We make steering parts for 1/8-scale radio-controlled cars and assemble them on our own lines.
We need a standard-size digital servo, with one rotary output and an arm, to steer these cars. It is a middle-priced product: cost matters, but fewer returns matter more.

1. Volume: 30,000 a year.
2. At 6 V it must give 0.98 N m at stall and turn 60° in 0.15 s. It must also run from 4.8 V and draw no more than 3 A.
3. The arm must offer a link position 21 mm from the axis and settings down to about half that. It must hold 1.5 kg at 21 mm without a time limit, and stand stall torque at every setting.
4. Travel: at least 60° to each side of neutral. Full torque against its own end of travel must do no harm.
5. Free play at the arm: no more than 1°.
6. It drops into a 2 mm tray with an opening of 41.5 x 21 mm, and is fixed on a 49 x 10 mm pattern that needs 4 mm holes. It must tilt in lead first. There is room for 30 mm below the tray's top face and 21 mm above it.
7. Customers fit their own arms, so the output must have the standard 25-tooth, 5.9 mm spline with an M3 screw.
8. The lead must be at least 250 mm long and end in a three-way plug for 0.64 mm square pins at 2.54 mm, supply in the middle. The command is a 1 to 2 ms pulse every 20 ms.
9. Mass: 60 g at most with the arm, lead not counted.
10. It works in mud, spray and puddles.
11. Our operators change jobs often. It must not be possible to close a servo with a main part turned round. Repairers must get in with a cross-head screwdriver.

## Design

**What the steering asks of the gears**

The worst case is a wheel jammed against a kerb. At 0.98 N m, a link 21.1 mm out pulls with 0.98 / 0.0211 = 46 N. Moved in to 11.5 mm, it pulls with 85 N. The arm sits above the case, so this force also tries to tip the output shaft.

The tray fixes the body at about 41 x 20 mm. Inside 1.3 mm walls that leaves room for a motor 17 mm across. I take a brushed one, 18 mm long: 16,500 rpm, and 6.6 mN m at 2.5 A. For 400° a second the reduction must be 16,500 x 6 / 400, or about 247.

Three meshes would need about 6.3:1 each. On a 13-tooth pinion of module 0.4, the last wheel would be 33 mm across, in a case 20 mm wide. Four meshes do it: 10:50, 11:49, 10:35 and 13:41, which is 246:1. The first two are module 0.3 and the others 0.4. The largest wheel is the output's, 16.9 mm across.

Set out in a row, the four centre distances add up to 37.8 mm, and the end gears and the motor make that far too long. So I fold the train onto three lines: the output, a centre pin 10.8 mm from it, and the motor's axis 9 mm further on. The first and third gears share the centre pin. The second must stand on the motor's axis, where the motor pinion already is. I put a small tower over that pinion, open on one side toward the first wheel, and stand the second gear's pin in its roof. The second wheel is a hat that turns round the tower. The room is tight: the third wheel passes the output shaft by 0.18 mm.

**Teeth from 4 N to 120 N**

At stall the board leaves the motor 2.35 A, and so 6.2 mN m. The tooth force is then 6.2 mN m / 1.5 mm = 4 N at the motor pinion and 0.98 / 0.0082 = 120 N at the output wheel. Plastic fails at the last mesh: 120 / (3.5 x 0.4 x 0.39) gives about 220 MPa at the tooth root, several times what acetal stands. The second mesh, with 17 N, already comes to 17 / (1.4 x 0.3 x 0.39), about 100 MPa. So I make the gears of metal, and the materials rise with the load: a brass first wheel, a phosphor bronze hat, and a third wheel of 42CrMo4 at 30 HRC.

Contact pressure settles the last two pinions. By the Hertz formula the third pinion sees 0.418 x √(127 x 206,000 x 1.48 / 3.5) = 1,400 MPa at stall, and the second about 1,200. Both are 16MnCr5, case hardened to 58 HRC.

A hob needs to run out past the teeth, and a wheel beside the pinion would block it. I therefore turn down one end of each wheel's pinion, hob right through it, and press the toothed stub into a broached hole in the wheel. These three gears turn on ground pins of 1.99 mm. At stall the centre pin's lower seat takes about 70 N, 5.6 mm from the last mesh. That is 390 N mm, or 500 MPa in the pin, so the pins are hardened bearing steel.

The output gear combines a wheel, two journals, the spline and a blind D-shaped socket for the position sensor. Machining that from bar would be slow, and at 30,000 a year a mould is justified. I have it metal injection moulded in stainless 420, because its end stands in the wet. The thread is tapped, the teeth are hardened and only the journals are ground.

**Holding the output shaft**

A plain bush at the top would carry 146 N. With a friction of 0.2 on a 3 mm radius it would eat 0.09 N m, and the motor has no torque to spare. I use ball bearings, 6 x 10 x 2.5 above and 5 x 9 x 3 below, with their middles 12.9 mm apart.

With the link on top of the arm in the outer hole, the upper one takes 46 x 22.7 / 12.9 from the link and 64 N from the teeth, 146 N against a static rating of 218 N. In the innermost hole that becomes 214 N. With that hole at 10.6 mm, half the outer one's reach, it would be 227 N, about 4% past the rating, so I set it at 11.5 mm. A 12 mm bearing would leave under 0.5 mm of wall in the output boss, which is 12.4 mm across at its top.

A 2 mm spring pin in the output gear meets two moulded blocks, 95° to each side of neutral. At stall each block takes 0.98 / 0.0058 = 169 N. The potentiometer has 220° of travel, so the blocks act first.

**The case**

Aluminium would carry the heat better, but the case holds roughly 8 cm³ of material. At 2.7 g/cm³ in place of 1.36, that adds some 11 g and breaks the 60 g limit. I choose PA6 with 30% glass, moulded in three pieces that part along the shaft. The tabs belong to the top case, which also holds the upper bearing, so the largest load goes straight to the tray. Two 1.5 mm pegs dowel the top case to the deck and so line up both bearings and both gear pins. Brass inserts take the ends of the centre pin and the top of the far pin.

Each seam has a 0.65 mm silicone cord in a 0.52 mm groove, squeezed by a fifth. O-rings seal the shaft and the four screw heads, and a rubber grommet seals the lead.

The arm is the same nylon. At the hub its section is 8.1 x 2.4 mm, and 46 N at 15.5 mm gives 27 MPa. An aluminium ring round its foot keeps the spline socket from spreading.

**Wires, assembly and repair**

The lead is 22 AWG. At 2.5 A, 300 mm out and back loses about 0.08 V. It leaves low on the end wall, so that the servo can tilt into the tray. The board lies under the motor, whose tabs are soldered straight into it. Three thin wires with a slack loop go to the potentiometer. No wire crosses a moving joint. A lasting stall would put about 13 W into the winding, so the controller is to cut the current to a third, which leaves under 2 W. A thermistor watches the motor.

Assembly starts from the deck: lower bearing, potentiometer, first gear and its pin, motor, far pin, hat, output gear, third gear, then the top case. The board and cover follow from below. Four 2 x 28 screws clamp all three case pieces, and the label and arm go on last.

The two pegs aren't opposite each other, so the top case fits one way. The cover has a key that meets a block if it is turned. The motor has a locating hole. The potentiometer's shaft has a flat, but with two equal ears its body could still be screwed in turned round. One ear is therefore set 3 mm off to the side, under a boss moved to match. Turned round, that ear meets one of the board's ledges in the middle case, and the body can't go in.

**Check against the brief**

- Volume: moulds and hobbed gears suit 30,000 a year. Cost: not costed.
- Torque: 6.2 mN m x 246 x 0.9⁴ = 1.0 N m, 0.98 after the shaft seal. No margin; to be tested.
- Speed: missed. 60° at 402° a second takes 0.149 s at the motor's running speed, with nothing allowed for starting, and that needs more than the 1 ms left. The motor must have a faster winding, which will draw more of the 3 A; how much faster is to be worked out from its starting time, then tested. The model below still has the slower winding, and its release waits for this. At 4.8 V it runs more slowly.
- Current: 2.5 A at most at stall with the present winding, within the 3 A; the faster one would draw more and also pull harder, so the controller must hold it to the same 6.2 mN m at stall. Within the 3 A that allows a winding 3 / 2.35 times as fast, or about a quarter faster. A sudden reversal at full speed could briefly draw more, so the controller shorts the motor almost to a stop before it drives it the other way; to be tested.
- Holding 1.5 kg: this needs 0.31 N m against 0.33 N m rated. The heating is to be tested.
- Stall at every setting: met only for a pull level with the top of the arm. The innermost hole is the worst. At 11.5 mm, still about half of 21, it puts 0.98 / 0.0115 x 22.7 / 12.9 + 64 = 214 N on the upper bearing, only just under the 218 N. Each millimetre that a ball joint stands above the arm adds about 7 N, which takes it past the rating: missed with such a joint. Before release the upper bearing needs a higher rating, or the hole must move out by about 0.5 mm for each of those millimetres, if the buyer still takes that as about half. The bearing's play must then be measured after stalls in that hole.
- Travel: met, 95° each way against 60°. The moulded stops are to be tested.
- Play: 0.45° in the teeth, and I estimate 0.4° in pins and bearings. To be measured against 1°.
- Tray: the body is 41.0 x 20.2 mm in an opening of 41.5 x 21, with 27.0 of the 30 mm below the tray's top face and 18.9 of the 21 mm above. Met. So is the fixing, with 4.1 mm holes at 49 x 10 mm. Tilting in should need about 41.25 of the 41.5 mm; to be tried.
- Spline and screw: met, with 25 teeth, 5.9 mm across, and an M3 thread.
- Lead: met, about 285 mm outside the case against 250, with the plug asked for.
- Command: the white wire takes the pulse to the controller. That it follows 1 to 2 ms every 20 ms isn't shown yet; to be tested with the controller's program.
- Mass: budgeted at 54 g. My sum of the pieces is nearer 57 g; to be weighed.
- Mud and water: to be tested.
- Turned parts: met for top case, cover, motor and potentiometer, whose turned ear would overlap the ledge by over 1 mm. The extra price of the offset ear is to be asked.
- Repair: four cross-head screws open it, and a fifth frees the arm, which must come off before the top case. A new motor means unsoldering two tabs and lifting out the third and second gears.

One more weak spot: the third wheel, at 30 HRC, takes the same 1,200 MPa at stall as its harder pinion. At the sustained torque this falls to about 690 MPa. Its wear needs a life test before release; if the teeth pit, this wheel must be case hardened too.

design.py (build123d, millimetres) builds the pieces and their assembly, and ends with product, the parts list, where each made piece names the folder of its shop programs. Its other words: bodies: what moves as one, the first standing still; joins: how the copies of a body hold; joints: a tree, each at 0 in the pose drawn; flexible: thin and springy; stops: copies that meet at the end of a range; couples: gears, screws, belts and cables; cables: drawn only; order: each copy with the way it comes from, and how far; show: about six seconds of the product at work; stands: false if it is held, hung or bolted down; mounted: what a wall, door or bench holds; yearly: how many are made in a year; spec: the ratings, loads, sizes and flows of such a product; drives: what moves each axis; tools: tool points with their payload. Part 1 of 2:

FILE: design.py
"""Standard-size digital metal-gear servo for 0.98 N m at 6 V. The 0.15 s asked for 60 degrees still needs a faster motor winding."""

import math
from collections import namedtuple
from functools import cache

from build123d import *


# ---------------------------------------------------------------- case, outside
CASE_L, CASE_W = 41.0, 20.2  # at the lower seam
END_BOW, CORNER_R = 0.6, 1.6
DRAFT = 0.5  # degrees
COVER_Z, RELIEF_Z, SEAM_LOW, SEAM_HIGH = 0.3, 1.4, 3.0, 24.0
SEAM_BREAK = 0.12  # the edge above each seam is broken
COVER_SIDE_LEAN, COVER_END_LEAN = 0.1, 0.3
RELIEF_X, RELIEF_Y, RELIEF_DRAFT = 15.4, 5.3, 18  # corner reliefs for the screw heads
SCREW_X, SCREW_Y = 17.5, 7.4
TAB_Z, TAB_T, TAB_L, TAB_W, TAB_BOW, TAB_R = 27.0, 2.3, 55.4, 19.2, 1.0, 1.3
MOUNT_X, MOUNT_Y, MOUNT_D = 49, 10, 4.1  # standard servo mounting pattern
RIB_T, RIB_H, RIB_TOE = 1.6, 3.2, 26.9
SHOULDER_Z, SHOULDER_R, SHOULDER_X = 34.5, 140, -1  # level as far as SHOULDER_X, then an arc falls to the label end
NOSE_LEAN, NOSE_BOW, NOSE_CORNER_R = 0.5, 2.3, 2.1  # the label end leans in above its tab
PLATEAU_R, PLATEAU_Z, PLATEAU_RISE = 9.3, 36.25, 2.7  # radius at the shoulder, height at the output axis, degrees
SPINE_W, SPINE_END, SPINE_BLEND = 7.4, 4.75, 9
BLISTER_R, BLISTER_Z = 8.7, 35.3  # over gear 3
BOSS_D, BOSS_Z, BOSS_DRAFT, BOSS_LIP_D, BOSS_LIP_Z = 12.4, 38.0, 11, 11.2, 38.5
PAD_X, PAD_Z, PAD_SLOPE = 4.4, 36.5, 1.5  # the label pad's back edge, its height there, degrees of fall
PAD_FOOT_Z, PAD_EDGE_R = 32.6, 0.15
Shield = namedtuple("Shield", "back back_y corner corner_y nose side_bow nose_bow corner_r")
PAD_TOP = Shield(PAD_X, 8.9, 15.5, 6.4, 16.4, 0.55, 0.1, 1.3)
PAD_FOOT = Shield(PAD_X - 0.6, 9.2, 17.0, 6.4, 18.0, 0.6, 0.1, 1.6)
LABEL = Shield(PAD_X + 0.3, 8.55, 13.2, 7.0, 14.2, 0.3, 0.25, 1.2)
LABEL_T, LABEL_RECESS = 0.15, 0.1

# ---------------------------------------------------------------- case, inside
WALL, TOP_WALL, ROOF_T, DECK_T, FLOOR_T = 1.3, 1.15, 1.2, 1.4, 0.9
INSIDE_R = 0.3
LIP_T, LIP_H, LIP_PLAY, LIP_LEAD = 0.7, 0.7, 0.05, 0.25
# Two pegs on the top case dowel it to the deck; they enter before the gear pins do
PEGS, PEG_D, PEG_L, PEG_PRESS, PEG_RIB_T = [(-4.2, -7.6), (5.15, 7.6)], 1.5, 2.0, 0.02, 1.7
KEY_X, KEY_Y, KEY_D, KEY_H = 18.1, -4.2, 1.6, 2.0  # turned round, the cover stands on its key
# One groove a seam, in the deck and in the cover; the flat rim above it squeezes the ring by a fifth
GROOVE_INSET, GROOVE_W, GROOVE_DEPTH, SEAM_RING_CORD = 0.36, 0.75, 0.52, 0.65
SCREW_D, SCREW_L, SCREW_HEAD_D, SCREW_HOLE, SCREW_PILOT = 2.0, 28, 4.0, 2.2, 1.7
WAIST_D, WAIST_Z = 2.1, 19.0  # two core pins meet in each screw's hole through the middle case
SCREW_POST_R, SCREW_BOSS_R = 2.1, 2.0
PILOT_Z_LEAD_END, PILOT_Z_LABEL_END = 33.2, 31.2
SCREW_RING_D, SCREW_RING_CORD, SCREW_GLAND_D, SCREW_GLAND_H = 1.8, 0.6, 3.45, 0.48
LEDGE_X, LEDGE_Y, CRADLE_X, CRADLE_Z, INNER_RIB_T = -13.6, 7.0, 3.8, 9.0, 0.8

# ---------------------------------------------------------------- axes
OUTPUT_X = -10.2
HORN_ANGLE = -47
STALL_TORQUE = 0.98  # N m
TRAVEL = 95  # to each side of neutral, between the stops

# ---------------------------------------------------------------- gear train, 246 : 1
Gear = namedtuple("Gear", "module teeth shift backlash")  # backlash: what comes off each tooth
PRESSURE_ANGLE, TIP_CUT = 20, 0.1  # in modules, off the pinions' tips
# The fast meshes have 0.08 of backlash and run with their centres 0.11 in or out; the slow ones have 0.04, and run 0.05 in or 0.14 out.
# Play at the output: 0.45 degrees in the teeth, 0.3 on the pins and 0.1 in the bearings.
MOTOR_PINION, WHEEL_1 = Gear(0.3, 10, 0.45, 0.02), Gear(0.3, 50, -0.45, 0.06)
PINION_1, WHEEL_2 = Gear(0.3, 11, 0.45, 0.02), Gear(0.3, 49, -0.45, 0.06)
PINION_2, WHEEL_3 = Gear(0.4, 10, 0.45, 0.02), Gear(0.4, 35, -0.45, 0.02)
PINION_3, OUTPUT_WHEEL = Gear(0.4, 13, 0.4, 0.02), Gear(0.4, 41, -0.4, 0.02)
CENTRE_X = OUTPUT_X + PINION_3.module * (PINION_3.teeth + OUTPUT_WHEEL.teeth) / 2
MOTOR_X = CENTRE_X + MOTOR_PINION.module * (MOTOR_PINION.teeth + WHEEL_1.teeth) / 2  # the far pin stands on the same axis
Joint = namedtuple("Joint", "stub_d pilot_d length")  # a pinion's stub teeth in its wheel's broached hole
STUB_1, STUB_2, STUB_3 = Joint(3.6, 3.0, 1.0), Joint(4.4, 3.7, 1.6), Joint(5.6, 4.8, 2.5)
STUB_PRESS = 0.02
PINION_1_L, PINION_2_L, PINION_3_L = 3.0, 4.45, 6.4
MOTOR_PINION_L, MOTOR_PINION_GRIP, MOTOR_PINION_GUIDE_D = 2.5, 1.3, 1.55  # the guide starts it square on the shaft
BRIM_T, HAT_H, HAT_D, HAT_BORE, HAT_CHAMFER = 1.4, 5.25, 9.6, 7.5, 0.3
TOOTH_CHAMFER, LEAD_IN = 0.1, 0.15
END_PLAY = 0.2  # in all, for the gears on each pin
INSERT_BORE, PIN_D, CENTRE_PIN_L, FAR_PIN_L = 2.0, 1.99, 12.4, 7.8
PINION_BORE = 2.01  # reamed over size, as the pressed-on wheel closes it a little, and so does the quench of the last two pinions
PIN_SEAT_D = 1.97  # the pins' lower ends are pressed into the deck insert and the tower
INSERT_D, INSERT_L, INSERT_CHAMFER, INSERT_PRESS, INSERT_BOSS_R = 4.0, 1.5, 0.2, 0.09, 3.0
INSERT_RELIEF = 0.3  # a chamfer round the pin inserts' running face; the third wheel's teeth pass under the far one's
DECK_INSERT_D = 4.4  # wider, so that it can't be taken for a pin insert
DECK_INSERT_Z = SEAM_HIGH + 0.2 - INSERT_L
GEAR_1_Z = DECK_INSERT_Z + INSERT_L + END_PLAY / 4
GEAR_3_Z = GEAR_1_Z + PINION_1_L + END_PLAY / 4
GEAR_TOP = GEAR_3_Z + PINION_3_L
PINION_2_Z = GEAR_TOP - PINION_2_L
HAT_Z = PINION_2_Z + STUB_2.length - HAT_H
TOP_INSERT_Z, TOWER_TOP = GEAR_TOP + END_PLAY / 2, PINION_2_Z - END_PLAY / 2
FAR_PIN_Z = DECK_INSERT_Z + CENTRE_PIN_L - FAR_PIN_L
TOWER_R, TOWER_ROOF_Z, TOWER_STEP_Z, TOWER_WINDOW = 3.3, 26.5, 27.6, 1.05

# ---------------------------------------------------------------- output gear and its bearings
OUTPUT_Z, OUTPUT_FACE, COLLAR_D = 26.9, 3.9, 6.8
COLLAR_Z, OUTPUT_PLAY = 34.0, 0.15  # end play under the upper bearing
Bearing = namedtuple("Bearing", "bore outside width")
LOWER_BEARING, UPPER_BEARING = Bearing(5, 9, 3), Bearing(6, 10, 2.5)  # MR95ZZ, static rating 169 N; MR106ZZ in its narrow width, 218 N
LOWER_BEARING_Z, UPPER_BEARING_Z = SEAM_HIGH - LOWER_BEARING.width, COLLAR_Z + OUTPUT_PLAY  # in the deck, and in the output boss
JOURNAL_PLAY, SEAT_PRESS = 0.008, 0.05  # the ball bearings slide on their g5 journals, and stay in their moulded seats
NECK_D, STUB_END_Z = 5.8, LOWER_BEARING_Z + 0.1  # the neck passes gear 1, and stands on the lower bearing
UNDERCUT_H, UNDERCUT_DEPTH = 0.3, 0.06  # at each ground shoulder
SEAT_RELIEF_D, SEAT_RELIEF_H = 7.6, 0.25  # under the lower bearing's inner ring
SHAFT_RING_CORD, GLAND_D, GLAND_H, SHAFT_HOLE = 1.0, 7.6, 1.2, 6.3
SPLINE_TEETH, SPLINE_D, SPLINE_ROOT_D, SPLINE_L, SPLINE_TOP = 25, 5.9, 5.3, 3.6, 42.4  # standard 25-tooth servo spline
HORN_THREAD, HORN_THREAD_L, HORN_TAP_DRILL, HORN_TAP_HOLE_L = 3, 5.6, 2.5, 7.0
# The potentiometer's plastic shaft passes up the stub into a D socket, where four ribs bite into it and leave no play
STUB_BORE, SOCKET_Z, SOCKET_TOP, SOCKET_PLAY, SOCKET_LEAD = 3.4, 27.5, 30.5, 0.05, 0.8
GRIP_RIB_R, GRIP_RIB_BITE, GRIP_RIB_PITCH = 0.25, 0.04, 1.6
CORE_D, CORE_TOP = 2.0, 33.2  # thins the shaft above the socket
STOP_PIN_D, STOP_PIN_L, STOP_PIN_WALL, STOP_PIN_R, STOP_PIN_Z = 2, 6, 0.4, 5.8, 27.7
STOP_T, STOP_SEAT, STOP_CORE = 3.0, 0.45, 1.0  # each stop takes 170 N at stall

# ---------------------------------------------------------------- horn set
HORN_Z, HUB_Z, ARM_Z, ARM_T, HUB_TOP = 39.2, 41.2, 42.8, 2.4, 45.85
HUB_L, HUB_W, HUB_CORNER_X, HUB_CORNER_Y, HUB_CORNER_R, HUB_DRAFT = 11.2, 11.7, 5.1, 5.0, 0.8, 3
ARM_L, ARM_TAPER, ARM_TIP_R, ARM_EDGE_R = 23.6, 2.8, 3.35, 0.25  # the taper in degrees a side
HORN_PARTING = ARM_Z + ARM_T - ARM_EDGE_R
# The socket is snug on the spline at its floor. It is moulded wider at its mouth, where the hub ring closes it
SPLINE_PRESS, SPLINE_MOUTH_PLAY = 0.01, 0.13
ARM_HOLE_D, ARM_HOLE_FIRST, ARM_HOLE_PITCH, ARM_HOLES = 1.5, 11.5, 3.2, 4  # further in, a stall would overload the upper bearing
REACH = ARM_HOLE_FIRST + (ARM_HOLES - 1) * ARM_HOLE_PITCH
RING_D, RING_BORE, RING_H, RING_PRESS = 11.5, 9.5, 1.7, 0.08
BARB_Z, BARB_L, BARB_H = 0.4, 0.6, 0.06  # in the ring's bore
CUP_D, CUP_Z, CUP_H, CUP_FLOOR, CUP_BORE, CUP_MOUTH, CUP_HOLE = 8.0, 43.2, 2.7, 0.5, 5.8, 7.6, 3.2
HORN_SCREW_L, HORN_SCREW_HEAD_D, HORN_SCREW_HEAD_H = 6, 5.5, 2.0

# ---------------------------------------------------------------- motor, potentiometer, board and lead
MOTOR_D, MOTOR_L, MOTOR_Z, MOTOR_SHAFT_D, MOTOR_SHAFT_L = 17, 18, 21.8, 1.5, 4.4
MOTOR_BOSS_D, MOTOR_BOSS_H, MOTOR_REAR_H, MOTOR_SCREW_PITCH, MOTOR_TAB_PITCH, MOTOR_PRESS = 4.4, 1.5, 1.0, 11, 11, 0.016
MOTOR_THREAD, MOTOR_THREAD_PITCH, MOTOR_THREAD_L, MOTOR_SCREW_L = 1.6, 0.35, 2.5, 4
TOWER_BORE, MOTOR_SCREW_HOLE = MOTOR_BOSS_D + 0.02, 1.8
# A peg under the deck enters a hole in the motor's face, and the plus tab is too wide for the board's minus hole
MOTOR_KEY_R, MOTOR_KEY_D, MOTOR_KEY_HOLE, MOTOR_KEY_DEPTH = 5.5, 1.3, 1.5, 1.0
MOTOR_TAB_WIDTHS, TAB_PLAY = (1.2, 1.8), 0.2  # minus, plus
POT_W, POT_H, POT_Z, POT_BUSH_D, POT_BUSH_H, POT_BUSH_PLAY = 9.6, 4.5, 19.3, 5, 1.4, 0.05
POT_SHAFT_D, POT_FLAT, POT_FLAT_L = 3, 0.75, 4.5  # the flat, from the axis
POT_LUG_X, POT_LUG_PITCH, POT_LUG_L = -4.0, 2.5, 2.0
POT_EAR_W, POT_EAR_T, POT_EAR_HOLE = 3.2, 0.8, 1.9
POT_EAR_SHIFT = 3.0  # one ear is set off to the side: turned round, it meets a ledge of the board's
POT_SCREW_D, POT_SCREW_L, POT_SCREW_PITCH, POT_SCREW_PILOT, POT_BOSS_D = 1.7, 5, 13.4, 1.35, 3.6
BOARD_X0, BOARD_X1, BOARD_W, BOARD_T, BOARD_NOTCH = -17.2, 14.2, 15.6, 0.8, (3.2, 3.7)
BOARD_Z = MOTOR_Z - MOTOR_L - BOARD_T
BOARD_MOTOR_HOLE, LEAD_HOLE, SENSOR_HOLE = 5.0, 0.9, 0.7
TAB_HOLES = [width + TAB_PLAY for width in MOTOR_TAB_WIDTHS]
LEAD_PAD_X, LEAD_PAD_PITCH = -13.4, 2.2
SENSOR_PAD_X, SENSOR_PAD_Y, SENSOR_PAD_PITCH = -9.7, 5.6, 1.8
RESERVOIR_X, RESERVOIR_Y, RESERVOIR_PITCH, RESERVOIR_HOLE = -5.5, -4.45, 2.5, 0.8
FOAM_X, FOAM_L, FOAM_W, FOAM_T = -15.7, 3, 7, 2.5
WIRE_D, SENSOR_WIRE_D, LEAD_Z = 1.3, 0.8, 4.3
LOOP_X, LOOP_Y, LOOP_R, LOOP_Z, LOOP_PITCH = -13.0, -2.6, 3.3, 8.1, 1.1  # the sensor wires' slack: the board lifts out on it
NOTCH_W, NOTCH_H, NOTCH_DRAFT = 6.2, 2.5, 3  # low, so that the servo tilts lead first into a standard 41.5 x 21 tray
GROMMET_FLANGE, GROMMET_L, GROMMET_SQUEEZE = 0.9, 2.6, 0.3
COIL_ANGLE, COIL_BEND_R, COIL_RUN, COIL_R, COIL_TURNS, COIL_TAIL = 38, 5.3, 22, 15.5, 2.5, 14
PLUG_L, PLUG_W, PLUG_T, PLUG_PITCH = 14, 7.9, 2.6, 2.54  # three-way servo plug for 0.64 mm square pins

UP, DOWN = (Align.CENTER, Align.CENTER, Align.MIN), (Align.CENTER, Align.CENTER, Align.MAX)
CORNERS = [(x * SCREW_X, y * SCREW_Y) for x in (-1, 1) for y in (-1, 1)]
TAB_TOP = TAB_Z + TAB_T
DECK_Z = SEAM_HIGH - DECK_T


def slope(degrees):
    return math.tan(math.radians(degrees))


def polar(radius, degrees):
    return radius * math.cos(math.radians(degrees)), radius * math.sin(math.radians(degrees))


def level(z):
    return Plane.XY.offset(z)


TOP_INSET = (SEAM_HIGH - SEAM_LOW) * slope(DRAFT)  # the case narrows by its draft from seam to seam
LABEL_PLANE = Plane(origin=(PAD_X, 0, PAD_Z), x_dir=(1, 0, -slope(PAD_SLOPE)), z_dir=(slope(PAD_SLOPE), 0, 1))
PLATEAU_PLANE = Plane(origin=(OUTPUT_X, 0, PLATEAU_Z), x_dir=(1, 0, slope(PLATEAU_RISE)), z_dir=(-slope(PLATEAU_RISE), 0, 1))


# ================================================================ sketches
def bowed(plane, back, front, half, back_bow, front_bow, radius):
    """Straight sides, and two ends that bow out."""
    with BuildSketch(plane) as outline:
        with BuildLine():
            ThreePointArc((front - front_bow, -half), (front, 0), (front - front_bow, half))
            Line((front - front_bow, half), (back + back_bow, half))
            ThreePointArc((back + back_bow, half), (back, 0), (back + back_bow, -half))
            Line((back + back_bow, -half), (front - front_bow, -half))
        make_face()
        fillet(outline.vertices(), radius)
    return outline.sketch


def plan(z, inset=0.0, lean=0.0):
    """The case's outline at height z; lean, from 0 to 1, draws the label end in."""
    half = CASE_W / 2 - inset
    narrowed = (half / (CASE_W / 2)) ** 2
    bow = END_BOW + lean * (NOSE_BOW - END_BOW)
    return bowed(level(z), inset - CASE_L / 2, CASE_L / 2 - inset - lean * NOSE_LEAN, half, END_BOW * narrowed, bow * narrowed, max(CORNER_R + lean * (NOSE_CORNER_R - CORNER_R) - inset, 0.35))


def seam_groove(z):
    """A strip that follows the case's outline; it is the same at both seams."""
    with BuildSketch(level(z)) as strip:
        add(plan(0, TOP_INSET + GROOVE_INSET))
        add(plan(0, TOP_INSET + GROOVE_INSET + GROOVE_W), mode=Mode.SUBTRACT)
    return strip.sketch


def lips(z, inset, clear_r, gaps):
    """The lips of a seam, with their lead-in: they stop short of the screws, and at the gaps."""
    with BuildPart() as strips:
        loft([plan(z, inset), plan(z + LIP_H - LIP_LEAD, inset + 0.01), plan(z + LIP_H, inset + LIP_LEAD)], ruled=True)
        with BuildSketch(level(z)):
            add(plan(0, inset + LIP_T))
            add(blocks(0, 2 * clear_r, 2 * clear_r, *CORNERS))
            add(gaps)
        extrude(amount=LIP_H, mode=Mode.SUBTRACT)
    return strips.part


def peg_rib(z, x, y):
    """A rib from the nearer side wall to x, y."""
    with BuildSketch(level(z)) as rib:
        SlotCenterPoint((x, math.copysign(CASE_W / 2, y)), (x, y), PEG_RIB_T)
    return rib.sketch


def corner_blocks(z, x, y, radius):
    """Four blocks that fill the case's corners beyond x and y."""
    with BuildSketch(level(z)) as blocks:
        with GridLocations(2 * x + 10, 2 * y + 10, 2, 2):
            RectangleRounded(10, 10, radius)
    return blocks.sketch


def shield(plane, size, inset=0.0):
    """The outline of the label and its pad: a straight back, bowed sides and a nose."""
    back, corner, nose = (size.back + inset, size.back_y - inset), (size.corner - inset, size.corner_y - inset), (size.nose - inset, 0)
    with BuildSketch(plane) as outline:
        with BuildLine():
            SagittaArc(back, corner, size.side_bow)
            SagittaArc(corner, nose, size.nose_bow)
            mirror(about=Plane.XZ)
            Line(back, (back[0], -back[1]))
        make_face()
        fillet([v for v in outline.vertices() if abs(v.X - corner[0]) < 0.01], max(size.corner_r - inset, 0.5))
        fillet(outline.vertices().group_by(Axis.X)[0], 0.6)
    return outline.sketch


def over_shoulder(drop):
    """Side view of all that lies above the shoulder, lowered by drop."""
    z, reach = SHOULDER_Z - drop, CASE_L / 2 + 2
    end_z = z - SHOULDER_R + math.sqrt(SHOULDER_R**2 - (reach - SHOULDER_X) ** 2)
    with BuildSketch(Plane.XZ) as side:
        with BuildLine():
            TangentArc((SHOULDER_X, z), (reach, end_z), tangent=(1, 0))
            Polyline((reach, end_z), (reach, z + 5), (-reach, z + 5), (-reach, z), (SHOULDER_X, z))
        make_face()
    return side.sketch


def keyhole(z, inset=0.0):
    """The plateau round the output boss, with its spine."""
    with BuildSketch(level(z)) as outline:
        with Locations((OUTPUT_X, 0)):
            Circle(PLATEAU_R - inset)
            Rectangle(SPINE_END - OUTPUT_X - inset, SPINE_W - 2 * inset, align=(Align.MIN, Align.CENTER))
        fillet([v for v in outline.vertices() if OUTPUT_X < v.X < SPINE_END - 1 and abs(v.Y) > 1], SPINE_BLEND + inset)
    return outline.sketch


def section(*points):
    """Half section of a round piece, as (radius, z)."""
    with BuildSketch(Plane.XZ) as half:
        with BuildLine():
            Polyline(*points, close=True)
        make_face()
    return half.sketch


def tip_d(gear):
    """Outside diameter. The small pinions' tips are shortened, so that they keep a land."""
    return gear.module * (gear.teeth + 2 + 2 * gear.shift - (2 * TIP_CUT if gear.teeth < 17 else 0))


def tooth_gaps(gear, z=0.0, thinner=0.0):
    """All the gaps of an involute gear; the first lies on +x."""
    angle = math.radians(PRESSURE_ANGLE)
    pitch_r = gear.module * gear.teeth / 2
    base_r, root_r, outer_r = pitch_r * math.cos(angle), pitch_r + gear.module * (gear.shift - 1.25), tip_d(gear) / 2 + 0.03
    gap = gear.module * (math.pi / 2 - 2 * gear.shift * math.tan(angle)) + gear.backlash + thinner

    def on_flank(r):
        roll = math.acos(min(base_r / r, 1))
        return polar(r, math.degrees(gap / 2 / pitch_r + math.tan(roll) - roll - math.tan(angle) + angle))

    start_r = max(base_r, root_r + 0.25 * gear.module)
    flank = [on_flank(start_r + (outer_r - start_r) * (k / 4) ** 1.5) for k in range(5)]
    root = on_flank(root_r)[1] - 0.15 * gear.module
    with BuildSketch() as one:
        with BuildLine():
            Spline(*flank)
            Polyline((root_r, 0), (root_r, root), flank[0])
            Polyline(flank[-1], (outer_r + 0.1, 0))
            mirror(about=Plane.XZ)
        make_face()
    with BuildSketch(level(z)) as gaps:
        with PolarLocations(0, gear.teeth):
            add(one.sketch)
    return gaps.sketch


def stub_hole(pinion, joint, z=0.0):
    """The broached hole in a wheel that grips its pinion's stub teeth."""
    with BuildSketch(level(z)) as hole:
        Circle((joint.stub_d - STUB_PRESS) / 2)
        add(tooth_gaps(pinion, thinner=STUB_PRESS / 2), mode=Mode.SUBTRACT)
        Circle(joint.pilot_d / 2)
    return hole.sketch


def spline_outline(z, play=0.0):
    """The 25-tooth servo spline, one tooth on +x."""
    pitch, tip, root = 360 / SPLINE_TEETH, (SPLINE_D + play) / 2, (SPLINE_ROOT_D + play) / 2
    tooth = ((root, -0.4), (tip, -0.13), (tip, 0.13), (root, 0.4))
    with BuildSketch(level(z)) as outline:
        Polygon(*[polar(r, (k + share) * pitch) for k in range(SPLINE_TEETH) for r, share in tooth], align=None)
    return outline.sketch


def socket_outline(z):
    """The D socket for the potentiometer's shaft: its flat lies toward +y, with two ribs on it and two across from it."""
    rib_axis = GRIP_RIB_R - GRIP_RIB_BITE  # from the shaft's surface
    with BuildSketch(level(z)) as socket:
        Circle(POT_SHAFT_D / 2 + SOCKET_PLAY)
        with Locations((0, POT_FLAT + SOCKET_PLAY)):
            Rectangle(2 * POT_SHAFT_D, POT_SHAFT_D, align=(Align.CENTER, Align.MIN), mode=Mode.SUBTRACT)
        with Locations(*[(side * GRIP_RIB_PITCH / 2, POT_FLAT + rib_axis) for side in (-1, 1)], *[polar(POT_SHAFT_D / 2 + rib_axis, angle) for angle in (-30, -150)]):
            Circle(GRIP_RIB_R, mode=Mode.SUBTRACT)
    return socket.sketch


def discs(z, diameter, *centres):
    with BuildSketch(level(z)) as circles:
        with Locations(*centres):
            Circle(diameter / 2)
    return circles.sketch


def blocks(z, length, width, *centres, radius=0.0):
    with BuildSketch(level(z)) as rectangles:
        with Locations(*centres):
            RectangleRounded(length, width, radius) if radius else Rectangle(length, width)
    return rectangles.sketch


OUTPUT, CENTRE, MOTOR = (OUTPUT_X, 0), (CENTRE_X, 0), (MOTOR_X, 0)
MOTOR_SCREWS = [(MOTOR_X, side * MOTOR_SCREW_PITCH / 2) for side in (-1, 1)]
MOTOR_TABS = [(MOTOR_X, side * MOTOR_TAB_PITCH / 2) for side in (-1, 1)]  # minus, plus
POT_SCREWS = [(OUTPUT_X, -POT_SCREW_PITCH / 2), (OUTPUT_X + POT_EAR_SHIFT, POT_SCREW_PITCH / 2)]
LEAD_PADS = [(LEAD_PAD_X, k * LEAD_PAD_PITCH) for k in (-1, 0, 1)]  # ground, supply, signal
SENSOR_PADS = [(SENSOR_PAD_X + k * SENSOR_PAD_PITCH, SENSOR_PAD_Y) for k in (-1, 0, 1)]  # ground, wiper, 3.3 V
RESERVOIR_PADS = [(RESERVOIR_X, RESERVOIR_Y + side * RESERVOIR_PITCH / 2) for side in (1, -1)]  # plus, minus


# ================================================================ case
def shoulder_rim(body):
    """The edges round the shoulder, without the line across it where its arc begins."""
    return [e for e in body.edges() if e.bounding_box().min.Z > TAB_TOP + 1 and abs(e.center().Y) + abs(e.center().X) > 5]


@cache
def top_skin():
    """The top case as one solid."""
    with BuildPart() as skin:
        # walls and shoulder; the mould parts under the tabs
        inset = TOP_INSET - (TAB_Z - SEAM_HIGH) * slope(DRAFT)
        loft([plan(TAB_Z, inset), plan(TAB_TOP, inset + 0.04), plan(SHOULDER_Z + 0.1, inset + 0.14, lean=1)], ruled=True)
        extrude(over_shoulder(0), CASE_W, both=True, mode=Mode.SUBTRACT)
        fillet(shoulder_rim(skin), 0.3)
        loft([plan(SEAM_HIGH, TOP_INSET + SEAM_BREAK), plan(SEAM_HIGH + SEAM_BREAK, TOP_INSET), plan(TAB_Z, inset)], ruled=True)
        # mounting tabs and their ribs
        with BuildPart():
            loft([bowed(level(z), i - TAB_L / 2, TAB_L / 2 - i, TAB_W / 2 - i, TAB_BOW, TAB_BOW, TAB_R) for z, i in ((TAB_Z, 0), (TAB_TOP, 0.04))], ruled=True)
            fillet(faces().sort_by(Axis.Z)[-1].edges(), 0.2)
        with BuildPart():
            heel = CASE_L / 2 - NOSE_LEAN
            extrude(blocks(TAB_TOP - 0.5, TAB_L, RIB_T, (0, 0)), RIB_H + 1, taper=1)
            with BuildSketch(Plane.XZ):
                Polygon((-RIB_TOE, TAB_TOP), (-RIB_TOE, TAB_Z), (RIB_TOE, TAB_Z), (RIB_TOE, TAB_TOP), (heel - 0.3, TAB_TOP + RIB_H), (0.3 - heel, TAB_TOP + RIB_H), align=None)
            extrude(amount=RIB_T, both=True, mode=Mode.INTERSECT)
        # blister over gear 3
        with BuildPart():
            extrude(discs(SHOULDER_Z - 1, 2 * BLISTER_R + 0.2, CENTRE), BLISTER_Z - SHOULDER_Z + 1, taper=5)
            fillet(faces().sort_by(Axis.Z)[-1].edges(), 0.3)
        # plateau and spine
        with BuildPart():
            loft([keyhole(SHOULDER_Z - 0.4), keyhole(SHOULDER_Z + 3, 0.4)], ruled=True)
            split(bisect_by=PLATEAU_PLANE, keep=Keep.BOTTOM)
            fillet(faces().sort_by(Axis.Z)[-1].edges(), 0.2)
        # label pad
        with BuildPart():
            loft([shield(level(PAD_FOOT_Z), PAD_FOOT), shield(level(PAD_Z + 0.1), PAD_TOP)], ruled=True)
            split(bisect_by=LABEL_PLANE, keep=Keep.BOTTOM)
            fillet(faces().sort_by(Axis.Z)[-1].edges(), PAD_EDGE_R)
        recess = LABEL_PLANE.offset(-LABEL_RECESS) * Pos(-PAD_X, 0)
        extrude(shield(Plane(recess), LABEL, -0.08), LABEL_RECESS + 0.1, mode=Mode.SUBTRACT)
        # output boss and its lip
        with BuildPart():
            with Locations((*OUTPUT, BOSS_Z)):
                Cone(BOSS_D / 2 + 3 * slope(BOSS_DRAFT), BOSS_D / 2, 3, align=DOWN)
                fillet(faces().sort_by(Axis.Z)[-1].edges(), 0.2)
                Cone(BOSS_LIP_D / 2, BOSS_LIP_D / 2 - 0.05, BOSS_LIP_Z - BOSS_Z, align=UP)
    return skin.part


def stop_blocks(z):
    """Two cored blocks, each with a round seat that the stop pin meets at an end of its travel."""
    with BuildSketch(level(z)) as pair:
        with Locations(Location(OUTPUT, 180 - TRAVEL)):
            with Locations((UPPER_BEARING.outside / 2 + 0.3, STOP_SEAT - STOP_PIN_D / 2)):
                Rectangle(6, STOP_T + STOP_SEAT, align=(Align.MIN, Align.MAX))
            with Locations((STOP_PIN_R, 0.05)):
                Circle(STOP_PIN_D / 2 + 0.05, mode=Mode.SUBTRACT)
            with Locations((STOP_PIN_R + STOP_PIN_D / 2, (STOP_SEAT - STOP_PIN_D - STOP_T) / 2)):
                Rectangle(6, STOP_CORE, align=(Align.MIN, Align.CENTER), mode=Mode.SUBTRACT)
        mirror(about=Plane.XZ)
    return pair.sketch


@cache
def top_room():
    """The room inside the top case."""
    inset, boss_z, stop_z = TOP_INSET + TOP_WALL, TOP_INSERT_Z + 0.15, OUTPUT_Z + OUTPUT_FACE + 0.4
    with BuildPart() as room:
        loft([plan(SEAM_HIGH, inset), plan(TAB_TOP, inset + 0.05), plan(SHOULDER_Z, inset + 0.12, lean=1)], ruled=True)
        extrude(over_shoulder(ROOF_T), CASE_W, both=True, mode=Mode.SUBTRACT)
        fillet(shoulder_rim(room), INSIDE_R)
        extrude(discs(TAB_TOP, tip_d(WHEEL_3) + 0.8, CENTRE), BLISTER_Z - TOP_WALL - TAB_TOP, taper=1)
        extrude(discs(TAB_TOP, 2 * (PLATEAU_R - ROOF_T), OUTPUT), PLATEAU_Z - ROOF_T - TAB_TOP, taper=2)
        loft([shield(level(TAB_TOP + 1), PAD_FOOT, ROOF_T), shield(level(PAD_Z - ROOF_T - 0.3), PAD_TOP, ROOF_T)], ruled=True)
        # screw bosses, cleared for the output gear; stops, the bearing's tube and the bosses of the two pins
        extrude(corner_blocks(SEAM_HIGH, SCREW_X - SCREW_BOSS_R, SCREW_Y - SCREW_BOSS_R, SCREW_BOSS_R), SHOULDER_Z - SEAM_HIGH, taper=-DRAFT, mode=Mode.SUBTRACT)
        extrude(discs(SEAM_HIGH, tip_d(OUTPUT_WHEEL) + 0.4, OUTPUT), stop_z - SEAM_HIGH)
        extrude(stop_blocks(stop_z), 5, mode=Mode.SUBTRACT)
        extrude(discs(UPPER_BEARING_Z, UPPER_BEARING.outside + 2 * ROOF_T, OUTPUT), 2, mode=Mode.SUBTRACT)
        extrude(discs(boss_z, 2 * INSERT_BOSS_R, CENTRE, MOTOR), 2, mode=Mode.SUBTRACT)
        # ribs that carry the pegs; the one beside a stop is webbed to it
        for x, y in PEGS:
            extrude(peg_rib(SEAM_HIGH, x, y), BLISTER_Z - SEAM_HIGH, taper=-DRAFT, mode=Mode.SUBTRACT)
        extrude(peg_rib(stop_z, PEGS[0][0] - PEG_RIB_T / 2, PEGS[0][1] + 0.2), BLISTER_Z - stop_z, taper=-DRAFT, mode=Mode.SUBTRACT)
        # pockets for the inserts, each with a lead-in
        pocket = (INSERT_D - INSERT_PRESS) / 2
        for x, _ in (CENTRE, MOTOR):
            with Locations((x, 0, boss_z)):
                Cylinder(pocket, TOP_INSERT_Z + INSERT_L - boss_z, align=UP)
                Cone(pocket + 0.2, pocket, 0.3, align=UP)
        # seat of the upper bearing, gland of the shaft ring, and the shaft's hole
        seat, gland_z = (UPPER_BEARING.outside - SEAT_PRESS) / 2, UPPER_BEARING_Z + UPPER_BEARING.width
        with Locations((*OUTPUT, UPPER_BEARING_Z)):
            Cone(seat + 0.2, seat, 0.3, align=UP)
            Cylinder(seat, UPPER_BEARING.width, align=UP)
        with Locations((*OUTPUT, gland_z)):
            Cone(GLAND_D / 2 + 0.2, GLAND_D / 2, 0.25, align=UP)
            Cylinder(GLAND_D / 2, GLAND_H, align=UP)
            Cylinder(SHAFT_HOLE / 2, BOSS_LIP_Z - gland_z, align=UP)
    return room.part


def make_top_case():
    with BuildPart() as case:
        add(top_skin())
        add(top_room(), mode=Mode.SUBTRACT)
        with Locations((0, 0, TAB_TOP)):
            with GridLocations(MOUNT_X, MOUNT_Y, 2, 2):
                CounterSinkHole(MOUNT_D / 2, MOUNT_D / 2 + 0.25, TAB_T, counter_sink_angle=90)
        # pegs, and pilot holes for the case screws
        extrude(discs(SEAM_HIGH, PEG_D, *PEGS), -PEG_L)
        chamfer(case.edges().group_by(Axis.Z)[0], 0.3)
        for x, y in CORNERS:
            depth = (PILOT_Z_LEAD_END if x < 0 else PILOT_Z_LABEL_END) - SEAM_HIGH
            with Locations((x, y, SEAM_HIGH)):
                Cone(SCREW_PILOT / 2 + 0.02, SCREW_PILOT / 2 - 0.06, depth, align=UP, mode=Mode.SUBTRACT)
                Cone(SCREW_HOLE / 2, SCREW_PILOT / 2, 0.4, align=UP, mode=Mode.SUBTRACT)
    return case.part


@cache
def middle_room():
    """The room under the deck."""
    pot_screw_z = POT_Z - POT_H + POT_EAR_T
    with BuildPart() as room:
        loft([plan(SEAM_LOW, WALL), plan(DECK_Z, WALL + TOP_INSET)], ruled=True)
        extrude(corner_blocks(SEAM_LOW, SCREW_X - SCREW_POST_R, SCREW_Y - SCREW_POST_R, SCREW_POST_R), DECK_Z - SEAM_LOW, taper=-DRAFT, mode=Mode.SUBTRACT)
        fillet(room.faces().sort_by(Axis.Z)[-1].edges(), INSIDE_R)
        # ledges for the board, and ribs that guide the motor
        cradle_y = math.sqrt((MOTOR_D / 2 + 0.2) ** 2 - (MOTOR_X - CRADLE_X - INNER_RIB_T / 2 - 0.12) ** 2) + 0.12
        for x, y, z in ((LEDGE_X, LEDGE_Y, BOARD_Z + BOARD_T), (CRADLE_X, cradle_y, CRADLE_Z)):
            extrude(blocks(z, INNER_RIB_T, 4, (x, -y - 2), (x, y + 2)), DECK_Z - z, taper=-DRAFT, mode=Mode.SUBTRACT)
        # the block that the cover's key meets, the wrong way round
        extrude(blocks(SEAM_LOW, 4, 2, (KEY_D / 4 - KEY_X - 2, 0.9 - KEY_Y)), DECK_Z - SEAM_LOW, taper=-DRAFT, mode=Mode.SUBTRACT)
        # seat of the motor with its key, and the boss under the centre pin
        extrude(discs(MOTOR_Z - MOTOR_KEY_DEPTH, MOTOR_KEY_D, (MOTOR_X + MOTOR_KEY_R, 0)), DECK_Z - MOTOR_Z + MOTOR_KEY_DEPTH, taper=-1, mode=Mode.SUBTRACT)
        extrude(blocks(MOTOR_Z, MOTOR_BOSS_D + 2, CASE_W, MOTOR), DECK_T, mode=Mode.SUBTRACT)
        extrude(discs(MOTOR_Z, 2 * INSERT_BOSS_R, CENTRE), DECK_T, mode=Mode.SUBTRACT)
        # the lower bearing's cup, whose floor centres the potentiometer, and the bosses for its two ears, webbed to the walls
        extrude(discs(POT_Z + 0.1, LOWER_BEARING.outside + 2 * WALL, OUTPUT), DECK_Z - POT_Z, taper=-DRAFT, mode=Mode.SUBTRACT)
        with BuildSketch(level(pot_screw_z)):
            with Locations(*POT_SCREWS):
                Circle(POT_BOSS_D / 2)
            with Locations(*[(x, math.copysign(CASE_W / 2, y)) for x, y in POT_SCREWS]):
                Rectangle(POT_BOSS_D / 2, CASE_W - POT_SCREW_PITCH)
        extrude(amount=DECK_Z - pot_screw_z, mode=Mode.SUBTRACT)
        extrude(discs(pot_screw_z, POT_SCREW_PILOT, *POT_SCREWS), DECK_Z - pot_screw_z, taper=DRAFT)
        with Locations((*OUTPUT, POT_Z + 0.1)):
            Cylinder((POT_BUSH_D + POT_BUSH_PLAY) / 2, LOWER_BEARING_Z - POT_Z - 0.1, align=UP)
            Cone(POT_BUSH_D / 2 + 0.25, POT_BUSH_D / 2, 0.3, align=UP)
    return room.part


def pinion_room():
    """The hollow of the tower."""
    with BuildPart() as room:
        with Locations((*MOTOR, SEAM_HIGH)):
            Cone(TOWER_BORE / 2, TOWER_BORE / 2 - 0.07, TOWER_ROOF_Z - SEAM_HIGH, align=UP)
    return room.part


def make_middle_case():
    bore_r, seat, pocket = TOWER_BORE / 2, (LOWER_BEARING.outside - SEAT_PRESS) / 2, (DECK_INSERT_D - INSERT_PRESS) / 2
    with BuildPart() as case:
        loft([plan(SEAM_LOW, SEAM_BREAK), plan(SEAM_LOW + SEAM_BREAK), plan(SEAM_HIGH, TOP_INSET)], ruled=True)
        add(middle_room(), mode=Mode.SUBTRACT)
        # seam groove, lips, holes for the pegs and the screws, and the grommet's notch
        extrude(seam_groove(SEAM_HIGH), -GROOVE_DEPTH, mode=Mode.SUBTRACT)
        add(lips(SEAM_HIGH, TOP_INSET + TOP_WALL + LIP_PLAY, SCREW_BOSS_R + 0.2, blocks(0, PEG_RIB_T + 0.8, 4, *PEGS)))
        with Locations(*[(*peg, SEAM_HIGH) for peg in PEGS]):
            Cylinder((PEG_D - PEG_PRESS) / 2, PEG_L, align=DOWN, mode=Mode.SUBTRACT)
            Cone((PEG_D - PEG_PRESS) / 2, PEG_D / 2 + 0.1, 0.2, align=DOWN, mode=Mode.SUBTRACT)
        with Locations(*[(*corner, WAIST_Z) for corner in CORNERS]):
            above, below = SEAM_HIGH - WAIST_Z, WAIST_Z - SEAM_LOW
            Cone(WAIST_D / 2, WAIST_D / 2 + above * slope(DRAFT), above, align=UP, mode=Mode.SUBTRACT)
            Cone(WAIST_D / 2 + below * slope(DRAFT), WAIST_D / 2, below, align=DOWN, mode=Mode.SUBTRACT)
        extrude(blocks(SEAM_LOW, 4, NOTCH_W, (-CASE_L / 2, 0)), NOTCH_H, taper=NOTCH_DRAFT, mode=Mode.SUBTRACT)
        # seat of the lower bearing, relieved under its inner ring
        with Locations((*OUTPUT, SEAM_HIGH)):
            Cone(seat, seat + 0.2, 0.3, align=DOWN, mode=Mode.SUBTRACT)
            Cylinder(seat, LOWER_BEARING.width, align=DOWN, mode=Mode.SUBTRACT)
            Cylinder(SEAT_RELIEF_D / 2, LOWER_BEARING.width + SEAT_RELIEF_H, align=DOWN, mode=Mode.SUBTRACT)
        # pocket for the deck insert
        with Locations((*CENTRE, SEAM_HIGH)):
            Cylinder(pocket, SEAM_HIGH - DECK_INSERT_Z, align=DOWN, mode=Mode.SUBTRACT)
            Cone(pocket, pocket + 0.2, 0.3, align=DOWN, mode=Mode.SUBTRACT)
        # tower over the motor pinion: open toward gear 1, with the far pin in its roof
        with BuildPart():
            extrude(discs(SEAM_HIGH, 2 * TOWER_R, MOTOR), TOWER_STEP_Z - SEAM_HIGH, taper=1)
            split(bisect_by=Plane((MOTOR_X - TOWER_WINDOW, 0, SEAM_HIGH), z_dir=(1, 0, -slope(1))))
            extrude(discs(TOWER_ROOF_Z, 2 * bore_r - 0.2, MOTOR), TOWER_TOP - TOWER_ROOF_Z, taper=DRAFT)
        with Locations((*MOTOR, MOTOR_Z)):
            Cone(bore_r + 0.25, bore_r, 0.3, align=UP, mode=Mode.SUBTRACT)
            Cylinder(bore_r, SEAM_HIGH - MOTOR_Z, align=UP, mode=Mode.SUBTRACT)
        add(pinion_room(), mode=Mode.SUBTRACT)
        with Locations((*MOTOR, TOWER_TOP)):
            CounterSinkHole(PIN_SEAT_D / 2, PIN_SEAT_D / 2 + 0.2, TOWER_TOP - FAR_PIN_Z, counter_sink_angle=60)
        extrude(discs(MOTOR_Z, MOTOR_SCREW_HOLE, *MOTOR_SCREWS), SEAM_HIGH - MOTOR_Z, mode=Mode.SUBTRACT)
    return case.part


def make_bottom_cover():
    end = CASE_L / 2 - COVER_END_LEAN
    with BuildPart() as cover:
        loft([bowed(level(COVER_Z), -end, end, CASE_W / 2 - COVER_SIDE_LEAN, END_BOW, END_BOW, CORNER_R), plan(SEAM_LOW)], ruled=True)
        fillet(cover.faces().sort_by(Axis.Z)[0].edges(), 0.25)
        extrude(corner_blocks(RELIEF_Z, RELIEF_X, RELIEF_Y, SCREW_HEAD_D / 2), -RELIEF_Z, taper=-RELIEF_DRAFT, mode=Mode.SUBTRACT)
        # hollow, lips, key, seam groove and the screws' holes with their ring glands
        with BuildPart(mode=Mode.SUBTRACT) as hollow:
            with BuildSketch(level(COVER_Z + FLOOR_T)):
                add(plan(0, WALL + LIP_PLAY + LIP_T))
                add(corner_blocks(0, RELIEF_X - FLOOR_T, RELIEF_Y - FLOOR_T, SCREW_HEAD_D / 2 + FLOOR_T), mode=Mode.SUBTRACT)
            extrude(amount=SEAM_LOW - COVER_Z - FLOOR_T)
            fillet(hollow.faces().sort_by(Axis.Z)[0].edges(), INSIDE_R)
        add(lips(SEAM_LOW, WALL + LIP_PLAY, SCREW_POST_R + 0.2, blocks(0, 8, CASE_W, (-CASE_L / 2, 0))))
        with Locations((KEY_X, KEY_Y, COVER_Z + FLOOR_T)):
            Cone(KEY_D / 2, KEY_D / 2 - 0.1, SEAM_LOW + KEY_H - COVER_Z - FLOOR_T, align=UP)
        chamfer(cover.edges().group_by(Axis.Z)[-1], 0.2)
        extrude(seam_groove(SEAM_LOW), -GROOVE_DEPTH, mode=Mode.SUBTRACT)
        with Locations(*[(*corner, RELIEF_Z) for corner in CORNERS]):
            Cone(SCREW_HOLE / 2, WAIST_D / 2, SEAM_LOW - RELIEF_Z, align=UP, mode=Mode.SUBTRACT)
        extrude(discs(RELIEF_Z, SCREW_GLAND_D, *CORNERS), SCREW_GLAND_H, mode=Mode.SUBTRACT)
    return cover.part


def make_label():
    with BuildPart() as label:
        extrude(shield(Plane.XY, LABEL), LABEL_T)
    return label.part


def make_seam_ring():
    """A round silicone cord, moulded to the shape of the two seams' grooves."""
    path = plan(0, TOP_INSET + GROOVE_INSET + GROOVE_W / 2).wire()
    with BuildPart() as ring:
        with BuildSketch(Plane(origin=path @ 0, x_dir=(0, 0, 1), z_dir=path % 0)):
            Circle(SEAM_RING_CORD / 2)
        sweep(path=path)
    return ring.part


def wire_way(z):
    """The section of the three-wire ribbon; the squeeze on the grommet's neck closes it onto the wires."""
    with BuildSketch(level(z)) as way:
        with GridLocations(WIRE_D, 0, 3, 1):
            Circle(WIRE_D / 2)
        Rectangle(2 * WIRE_D, WIRE_D / 2)
    return way.sketch


def make_grommet():
    """Along z from the inner flange to the boot's tip."""
    low, wide = SEAM_LOW - LEAD_Z, NOTCH_W + 1.4
    with BuildPart() as grommet:
        extrude(blocks(-WALL - GROMMET_FLANGE, wide, NOTCH_H + 0.8, (0, low + (NOTCH_H + 0.8) / 2), radius=0.4), GROMMET_FLANGE)
        # the neck is squeezed in the notch; its flat underside lies on the cover and the seam ring
        with BuildSketch(level(-WALL)):
            with Locations((0, low)):
                Trapezoid(NOTCH_W + GROMMET_SQUEEZE, NOTCH_H + GROMMET_SQUEEZE, 90 - NOTCH_DRAFT, align=(Align.CENTER, Align.MIN))
        extrude(amount=WALL)
        # the boot is wider than the notch, but no higher
        loft([blocks(0, wide, -2 * low, (0, 0), radius=0.4), blocks(GROMMET_L, 3 * WIRE_D + 1.6, WIRE_D + 1.0, (0, 0), radius=0.8)], ruled=True)
        extrude(wire_way(0), GROMMET_L, both=True, mode=Mode.SUBTRACT)
    return grommet.part


# ================================================================ gears and pins
def pinion_profile(gear, length, joint):
    """The turned blank's outside as (radius, z); its stub is at the top."""
    tip, stub, step, c = tip_d(gear) / 2, joint.stub_d / 2, length - joint.length, 2 * TOOTH_CHAMFER
    return [(tip, 0), (tip, step), (stub, step), (stub, length - c), (stub - c, length)]


def pinion(gear, length, joint):
    with BuildPart() as blank:
        bore = PINION_BORE / 2
        revolve(section((bore, 0), *pinion_profile(gear, length, joint), (bore + LEAD_IN, length), (bore, length - LEAD_IN)), Axis.Z)
        extrude(tooth_gaps(gear), length, mode=Mode.SUBTRACT)
    return blank.part


def make_first_pinion():
    return pinion(PINION_1, PINION_1_L, STUB_1)


def make_second_pinion():
    return pinion(PINION_2, PINION_2_L, STUB_2)


def make_third_pinion():
    return pinion(PINION_3, PINION_3_L, STUB_3)


def make_motor_pinion():
    """The shaft enters from the top, through the guide."""
    with BuildPart() as blank:
        Cylinder(tip_d(MOTOR_PINION) / 2, MOTOR_PINION_L, align=UP)
        chamfer(blank.edges().group_by(Axis.Z)[0], 2 * TOOTH_CHAMFER)
        with Locations((0, 0, MOTOR_PINION_L)):
            Hole((MOTOR_SHAFT_D - MOTOR_PRESS) / 2)
            CounterSinkHole(MOTOR_PINION_GUIDE_D / 2, MOTOR_PINION_GUIDE_D / 2 + LEAD_IN, MOTOR_PINION_L - MOTOR_PINION_GRIP, counter_sink_angle=90)
        extrude(tooth_gaps(MOTOR_PINION), MOTOR_PINION_L, mode=Mode.SUBTRACT)
    return blank.part


def wheel_profile(gear, face):
    tip, c = tip_d(gear) / 2, TOOTH_CHAMFER
    return [(tip, 0), (tip, face - c), (tip - c, face)]


def flat_wheel(gear, its_pinion, joint):
    with BuildPart() as wheel:
        revolve(section((0, 0), *wheel_profile(gear, joint.length), (0, joint.length)), Axis.Z)
        extrude(stub_hole(its_pinion, joint), joint.length, mode=Mode.SUBTRACT)
        extrude(tooth_gaps(gear), joint.length, mode=Mode.SUBTRACT)
    return wheel.part


def make_first_wheel():
    return flat_wheel(WHEEL_1, PINION_1, STUB_1)


def make_third_wheel():
    return flat_wheel(WHEEL_3, PINION_3, STUB_3)


BRIM_R = tip_d(WHEEL_2) / 2
HAT_PROFILE = [(BRIM_R - TOOTH_CHAMFER, 0), (BRIM_R, TOOTH_CHAMFER), (BRIM_R, BRIM_T), (HAT_D / 2, BRIM_T), (HAT_D / 2, HAT_H - HAT_CHAMFER), (HAT_D / 2 - HAT_CHAMFER, HAT_H)]


def make_hat_wheel():
    crown = HAT_H - STUB_2.length
    with BuildPart() as wheel:
        revolve(section((0, crown), (HAT_BORE / 2, crown), (HAT_BORE / 2, 0), *HAT_PROFILE, (0, HAT_H)), Axis.Z)
        extrude(stub_hole(PINION_2, STUB_2), HAT_H, mode=Mode.SUBTRACT)
        extrude(tooth_gaps(WHEEL_2), BRIM_T, mode=Mode.SUBTRACT)
    return wheel.part


def journal_profile(bearing, shoulder, way, stock=0.0):
    """A journal as (radius, z), from its shoulder, with the undercut there, to its lead-in. way is 1 upward and -1 downward."""
    r = (bearing.bore - JOURNAL_PLAY) / 2
    end = (SPLINE_TOP - SPLINE_L if way > 0 else STUB_END_Z) - OUTPUT_Z
    start, tip = shoulder - OUTPUT_Z, SPLINE_D / 2 + 0.01 if way > 0 else r - 0.2
    if stock:
        return [(r + stock + 0.02, start), (r + stock, end - way * 0.3), (tip, end)]
    return [(r - UNDERCUT_DEPTH, start), (r - UNDERCUT_DEPTH, start + way * UNDERCUT_H), (r, start + way * (UNDERCUT_H + 0.15)), (r, end - way * 0.3), (tip, end)]

def output_gear(stock=0.0, finished=True):
    """z = 0 is the wheel's underside. stock is left on the two journals for grinding."""
    low, neck, socket, collar = (z - OUTPUT_Z for z in (STUB_END_Z, SEAM_HIGH, SOCKET_Z, COLLAR_Z))
    journal, top = SPLINE_TOP - SPLINE_L - OUTPUT_Z, SPLINE_TOP - OUTPUT_Z
    with BuildPart() as gear:
        # the stub's bore closes in a cone, which leads the potentiometer's shaft into the socket
        bore = [(0, socket), (POT_FLAT - 0.1, socket), (STUB_BORE / 2 - 0.05, socket - SOCKET_LEAD), (STUB_BORE / 2, low + LEAD_IN), (STUB_BORE / 2 + LEAD_IN, low)]
        stub = [*reversed(journal_profile(LOWER_BEARING, SEAM_HIGH, -1, stock)), (NECK_D / 2, neck), (NECK_D / 2, 0)]
        shank = [(COLLAR_D / 2, OUTPUT_FACE), (COLLAR_D / 2, collar), *journal_profile(UPPER_BEARING, COLLAR_Z, 1, stock), (0, journal)]
        revolve(section(*bore, *stub, *wheel_profile(OUTPUT_WHEEL, OUTPUT_FACE), *shank), Axis.Z)
        extrude(tooth_gaps(OUTPUT_WHEEL), OUTPUT_FACE, mode=Mode.SUBTRACT)
        extrude(spline_outline(journal), SPLINE_L)
        revolve(section((SPLINE_ROOT_D / 2 - 0.05, top), (SPLINE_D, top), (SPLINE_D, top - 1), (SPLINE_D / 2 + 0.1, top - 0.8)), Axis.Z, mode=Mode.SUBTRACT)
        extrude(socket_outline(socket - SOCKET_LEAD), SOCKET_TOP - SOCKET_Z + SOCKET_LEAD, mode=Mode.SUBTRACT)
        extrude(discs(SOCKET_TOP - OUTPUT_Z, CORE_D, (0, POT_FLAT / 2 - POT_SHAFT_D / 4)), CORE_TOP - SOCKET_TOP, taper=2, mode=Mode.SUBTRACT)
        if finished:
            with Locations((0, 0, top)):
                Hole(HORN_TAP_DRILL / 2, HORN_TAP_HOLE_L)
                CounterSinkHole(HORN_THREAD / 2, HORN_THREAD / 2 + LEAD_IN, HORN_THREAD_L, counter_sink_angle=90)
            extrude(discs(0, STOP_PIN_D, (-STOP_PIN_R, 0)), OUTPUT_FACE, mode=Mode.SUBTRACT)
    return gear.part


def make_output_gear():
    return output_gear()


def gear_pin(length):
    with BuildPart() as pin:
        Cylinder(PIN_D / 2, length, align=UP)
        chamfer(pin.edges().filter_by(GeomType.CIRCLE), LEAD_IN)
    return pin.part


def make_centre_pin():
    return gear_pin(CENTRE_PIN_L)


def make_far_pin():
    return gear_pin(FAR_PIN_L)


def insert_profile(outside, relief):
    face = [(outside / 2 - relief, 0)] if relief else []
    return [*face, (outside / 2, relief), (outside / 2, INSERT_L - INSERT_CHAMFER), (outside / 2 - INSERT_CHAMFER, INSERT_L)]


def knurled_insert(outside, bore, relief=0.0):
    """Its outside is knurled, and drawn plain"""
    with BuildPart() as insert:
        revolve(section((bore / 2, LEAD_IN), (bore / 2 + LEAD_IN, 0), *insert_profile(outside, relief), (bore / 2, INSERT_L)), Axis.Z)
    return insert.part


def make_pin_insert():
    return knurled_insert(INSERT_D, INSERT_BORE, INSERT_RELIEF)


def make_deck_insert():
    return knurled_insert(DECK_INSERT_D, PIN_SEAT_D)


# ================================================================ horn set
def hub_outline(z, inset=0.0):
    """The hub's barrel shape."""
    x, y = HUB_CORNER_X - inset, HUB_CORNER_Y - inset
    with BuildSketch(level(z)) as outline:
        with BuildLine():
            for s in (-1, 1):
                ThreePointArc((s * x, -y), (s * (HUB_L / 2 - inset), 0), (s * x, y))
                ThreePointArc((-x, s * y), (0, s * (HUB_W / 2 - inset)), (x, s * y))
        make_face()
        fillet(outline.vertices(), HUB_CORNER_R)
    return outline.sketch


def make_horn():
    """z = 0 is the mouth of the spline socket; the mould parts under the arms' upper edge."""
    arm_top, tip_x = ARM_Z + ARM_T - HORN_Z, ARM_L - ARM_TIP_R
    dx, dy = polar(ARM_TIP_R, 90 - ARM_TAPER)
    with BuildPart() as horn:
        with BuildSketch(level(arm_top)):
            with BuildLine():
                root_y = dy + (tip_x + dx) * slope(ARM_TAPER)
                Line((0, root_y), (tip_x + dx, dy))
                ThreePointArc((tip_x + dx, dy), (ARM_L, 0), (tip_x + dx, -dy))
                Line((tip_x + dx, -dy), (0, -root_y))
                mirror(about=Plane.YZ)
            make_face()
        extrude(amount=-ARM_T, taper=1)
        fillet(horn.faces().sort_by(Axis.Z)[0].edges(), 0.3)
        fillet(horn.faces().sort_by(Axis.Z)[-1].edges(), ARM_EDGE_R)
        narrower = (ARM_Z + ARM_T - HUB_Z) * slope(HUB_DRAFT)
        loft([hub_outline(HUB_Z - HORN_Z, narrower), hub_outline(HORN_PARTING - HORN_Z), hub_outline(HUB_TOP - HORN_Z, 0.02)], ruled=True)
        fillet(horn.faces().sort_by(Axis.Z)[-1].edges(), 0.2)
        Cylinder((RING_BORE + RING_PRESS) / 2, HUB_Z - HORN_Z, align=UP)
        chamfer(horn.edges().group_by(Axis.Z)[0], 0.3)
        # spline socket with its lead-in
        loft([spline_outline(0, play=SPLINE_MOUTH_PLAY), spline_outline(SPLINE_TOP - HORN_Z, play=-SPLINE_PRESS)], ruled=True, mode=Mode.SUBTRACT)
        Cone(SPLINE_D / 2 + 0.15, SPLINE_ROOT_D / 2 - 0.05, 0.5, align=UP, mode=Mode.SUBTRACT)
        with Locations((0, 0, HUB_TOP - HORN_Z)):
            CounterBoreHole(CUP_HOLE / 2, CUP_D / 2 + 0.06, HUB_TOP - CUP_Z)
        holes = [(side * (ARM_HOLE_FIRST + k * ARM_HOLE_PITCH), 0) for side in (-1, 1) for k in range(ARM_HOLES)]
        extrude(discs(arm_top, ARM_HOLE_D, *holes), -ARM_T, mode=Mode.SUBTRACT)
    return horn.part


RING_CHAMFER = 0.15
RING_PROFILE = [(RING_D / 2, 0), (RING_D / 2, RING_H - RING_CHAMFER), (RING_D / 2 - RING_CHAMFER, RING_H)]
BARBED_BORE = [(RING_BORE / 2 + r, z) for r, z in ((0, 0), (0, BARB_Z - BARB_H), (-BARB_H, BARB_Z), (0, BARB_Z + BARB_L), (0, RING_H - 0.4), (0.12, RING_H))]
CUP_PROFILE = [(CUP_D / 2, 0), (CUP_D / 2, CUP_H)]


def make_hub_ring():
    with BuildPart() as ring:
        revolve(section(*RING_PROFILE, *reversed(BARBED_BORE)), Axis.Z)
    return ring.part


def make_cup_washer():
    with BuildPart() as cup:
        revolve(section((CUP_HOLE / 2, 0), *CUP_PROFILE, (CUP_HOLE / 2, CUP_H)), Axis.Z)
        with Locations((0, 0, CUP_H)):
            CounterSinkHole(CUP_BORE / 2, CUP_MOUTH / 2, CUP_H - CUP_FLOOR, counter_sink_angle=90)
    return cup.part


# ================================================================ bought parts
def cross_screw(diameter, length, head_d, head_h, crown, point=0.0):
    """A pan-head screw with a cross recess: the head bears on z = 0, the shank points down."""
    with BuildPart() as screw:
        Cylinder(head_d / 2, head_h, align=UP)
        fillet(screw.edges().group_by(Axis.Z)[-1], crown)
        Cylinder(diameter / 2, length, align=DOWN)
        chamfer(screw.edges().group_by(Axis.Z)[0], point or 0.12 * diameter)
        with BuildPart(mode=Mode.SUBTRACT):
            with Locations((0, 0, head_h)):
                Box(head_d * 0.6, head_d * 0.13, head_h, align=DOWN)
                Box(head_d * 0.13, head_d * 0.6, head_h, align=DOWN)
                Box(head_d * 0.27, head_d * 0.27, head_h, rotation=(0, 0, 45), align=DOWN)
                Cone(head_d * 0.1, head_d * 0.3, head_h * 0.8, align=DOWN, mode=Mode.INTERSECT)
    return screw.part


def make_case_screw():
    return cross_screw(SCREW_D, SCREW_L, SCREW_HEAD_D, RELIEF_Z, 0.5, 0.4)


def make_horn_screw():
    return cross_screw(HORN_THREAD, HORN_SCREW_L, HORN_SCREW_HEAD_D, HORN_SCREW_HEAD_H, 0.4)


def make_motor_screw():
    return cross_screw(MOTOR_THREAD, MOTOR_SCREW_L, 3.2, 1.3, 0.7)


def make_sensor_screw():
    return cross_screw(POT_SCREW_D, POT_SCREW_L, 3.2, 1.4, 0.7, 0.6)
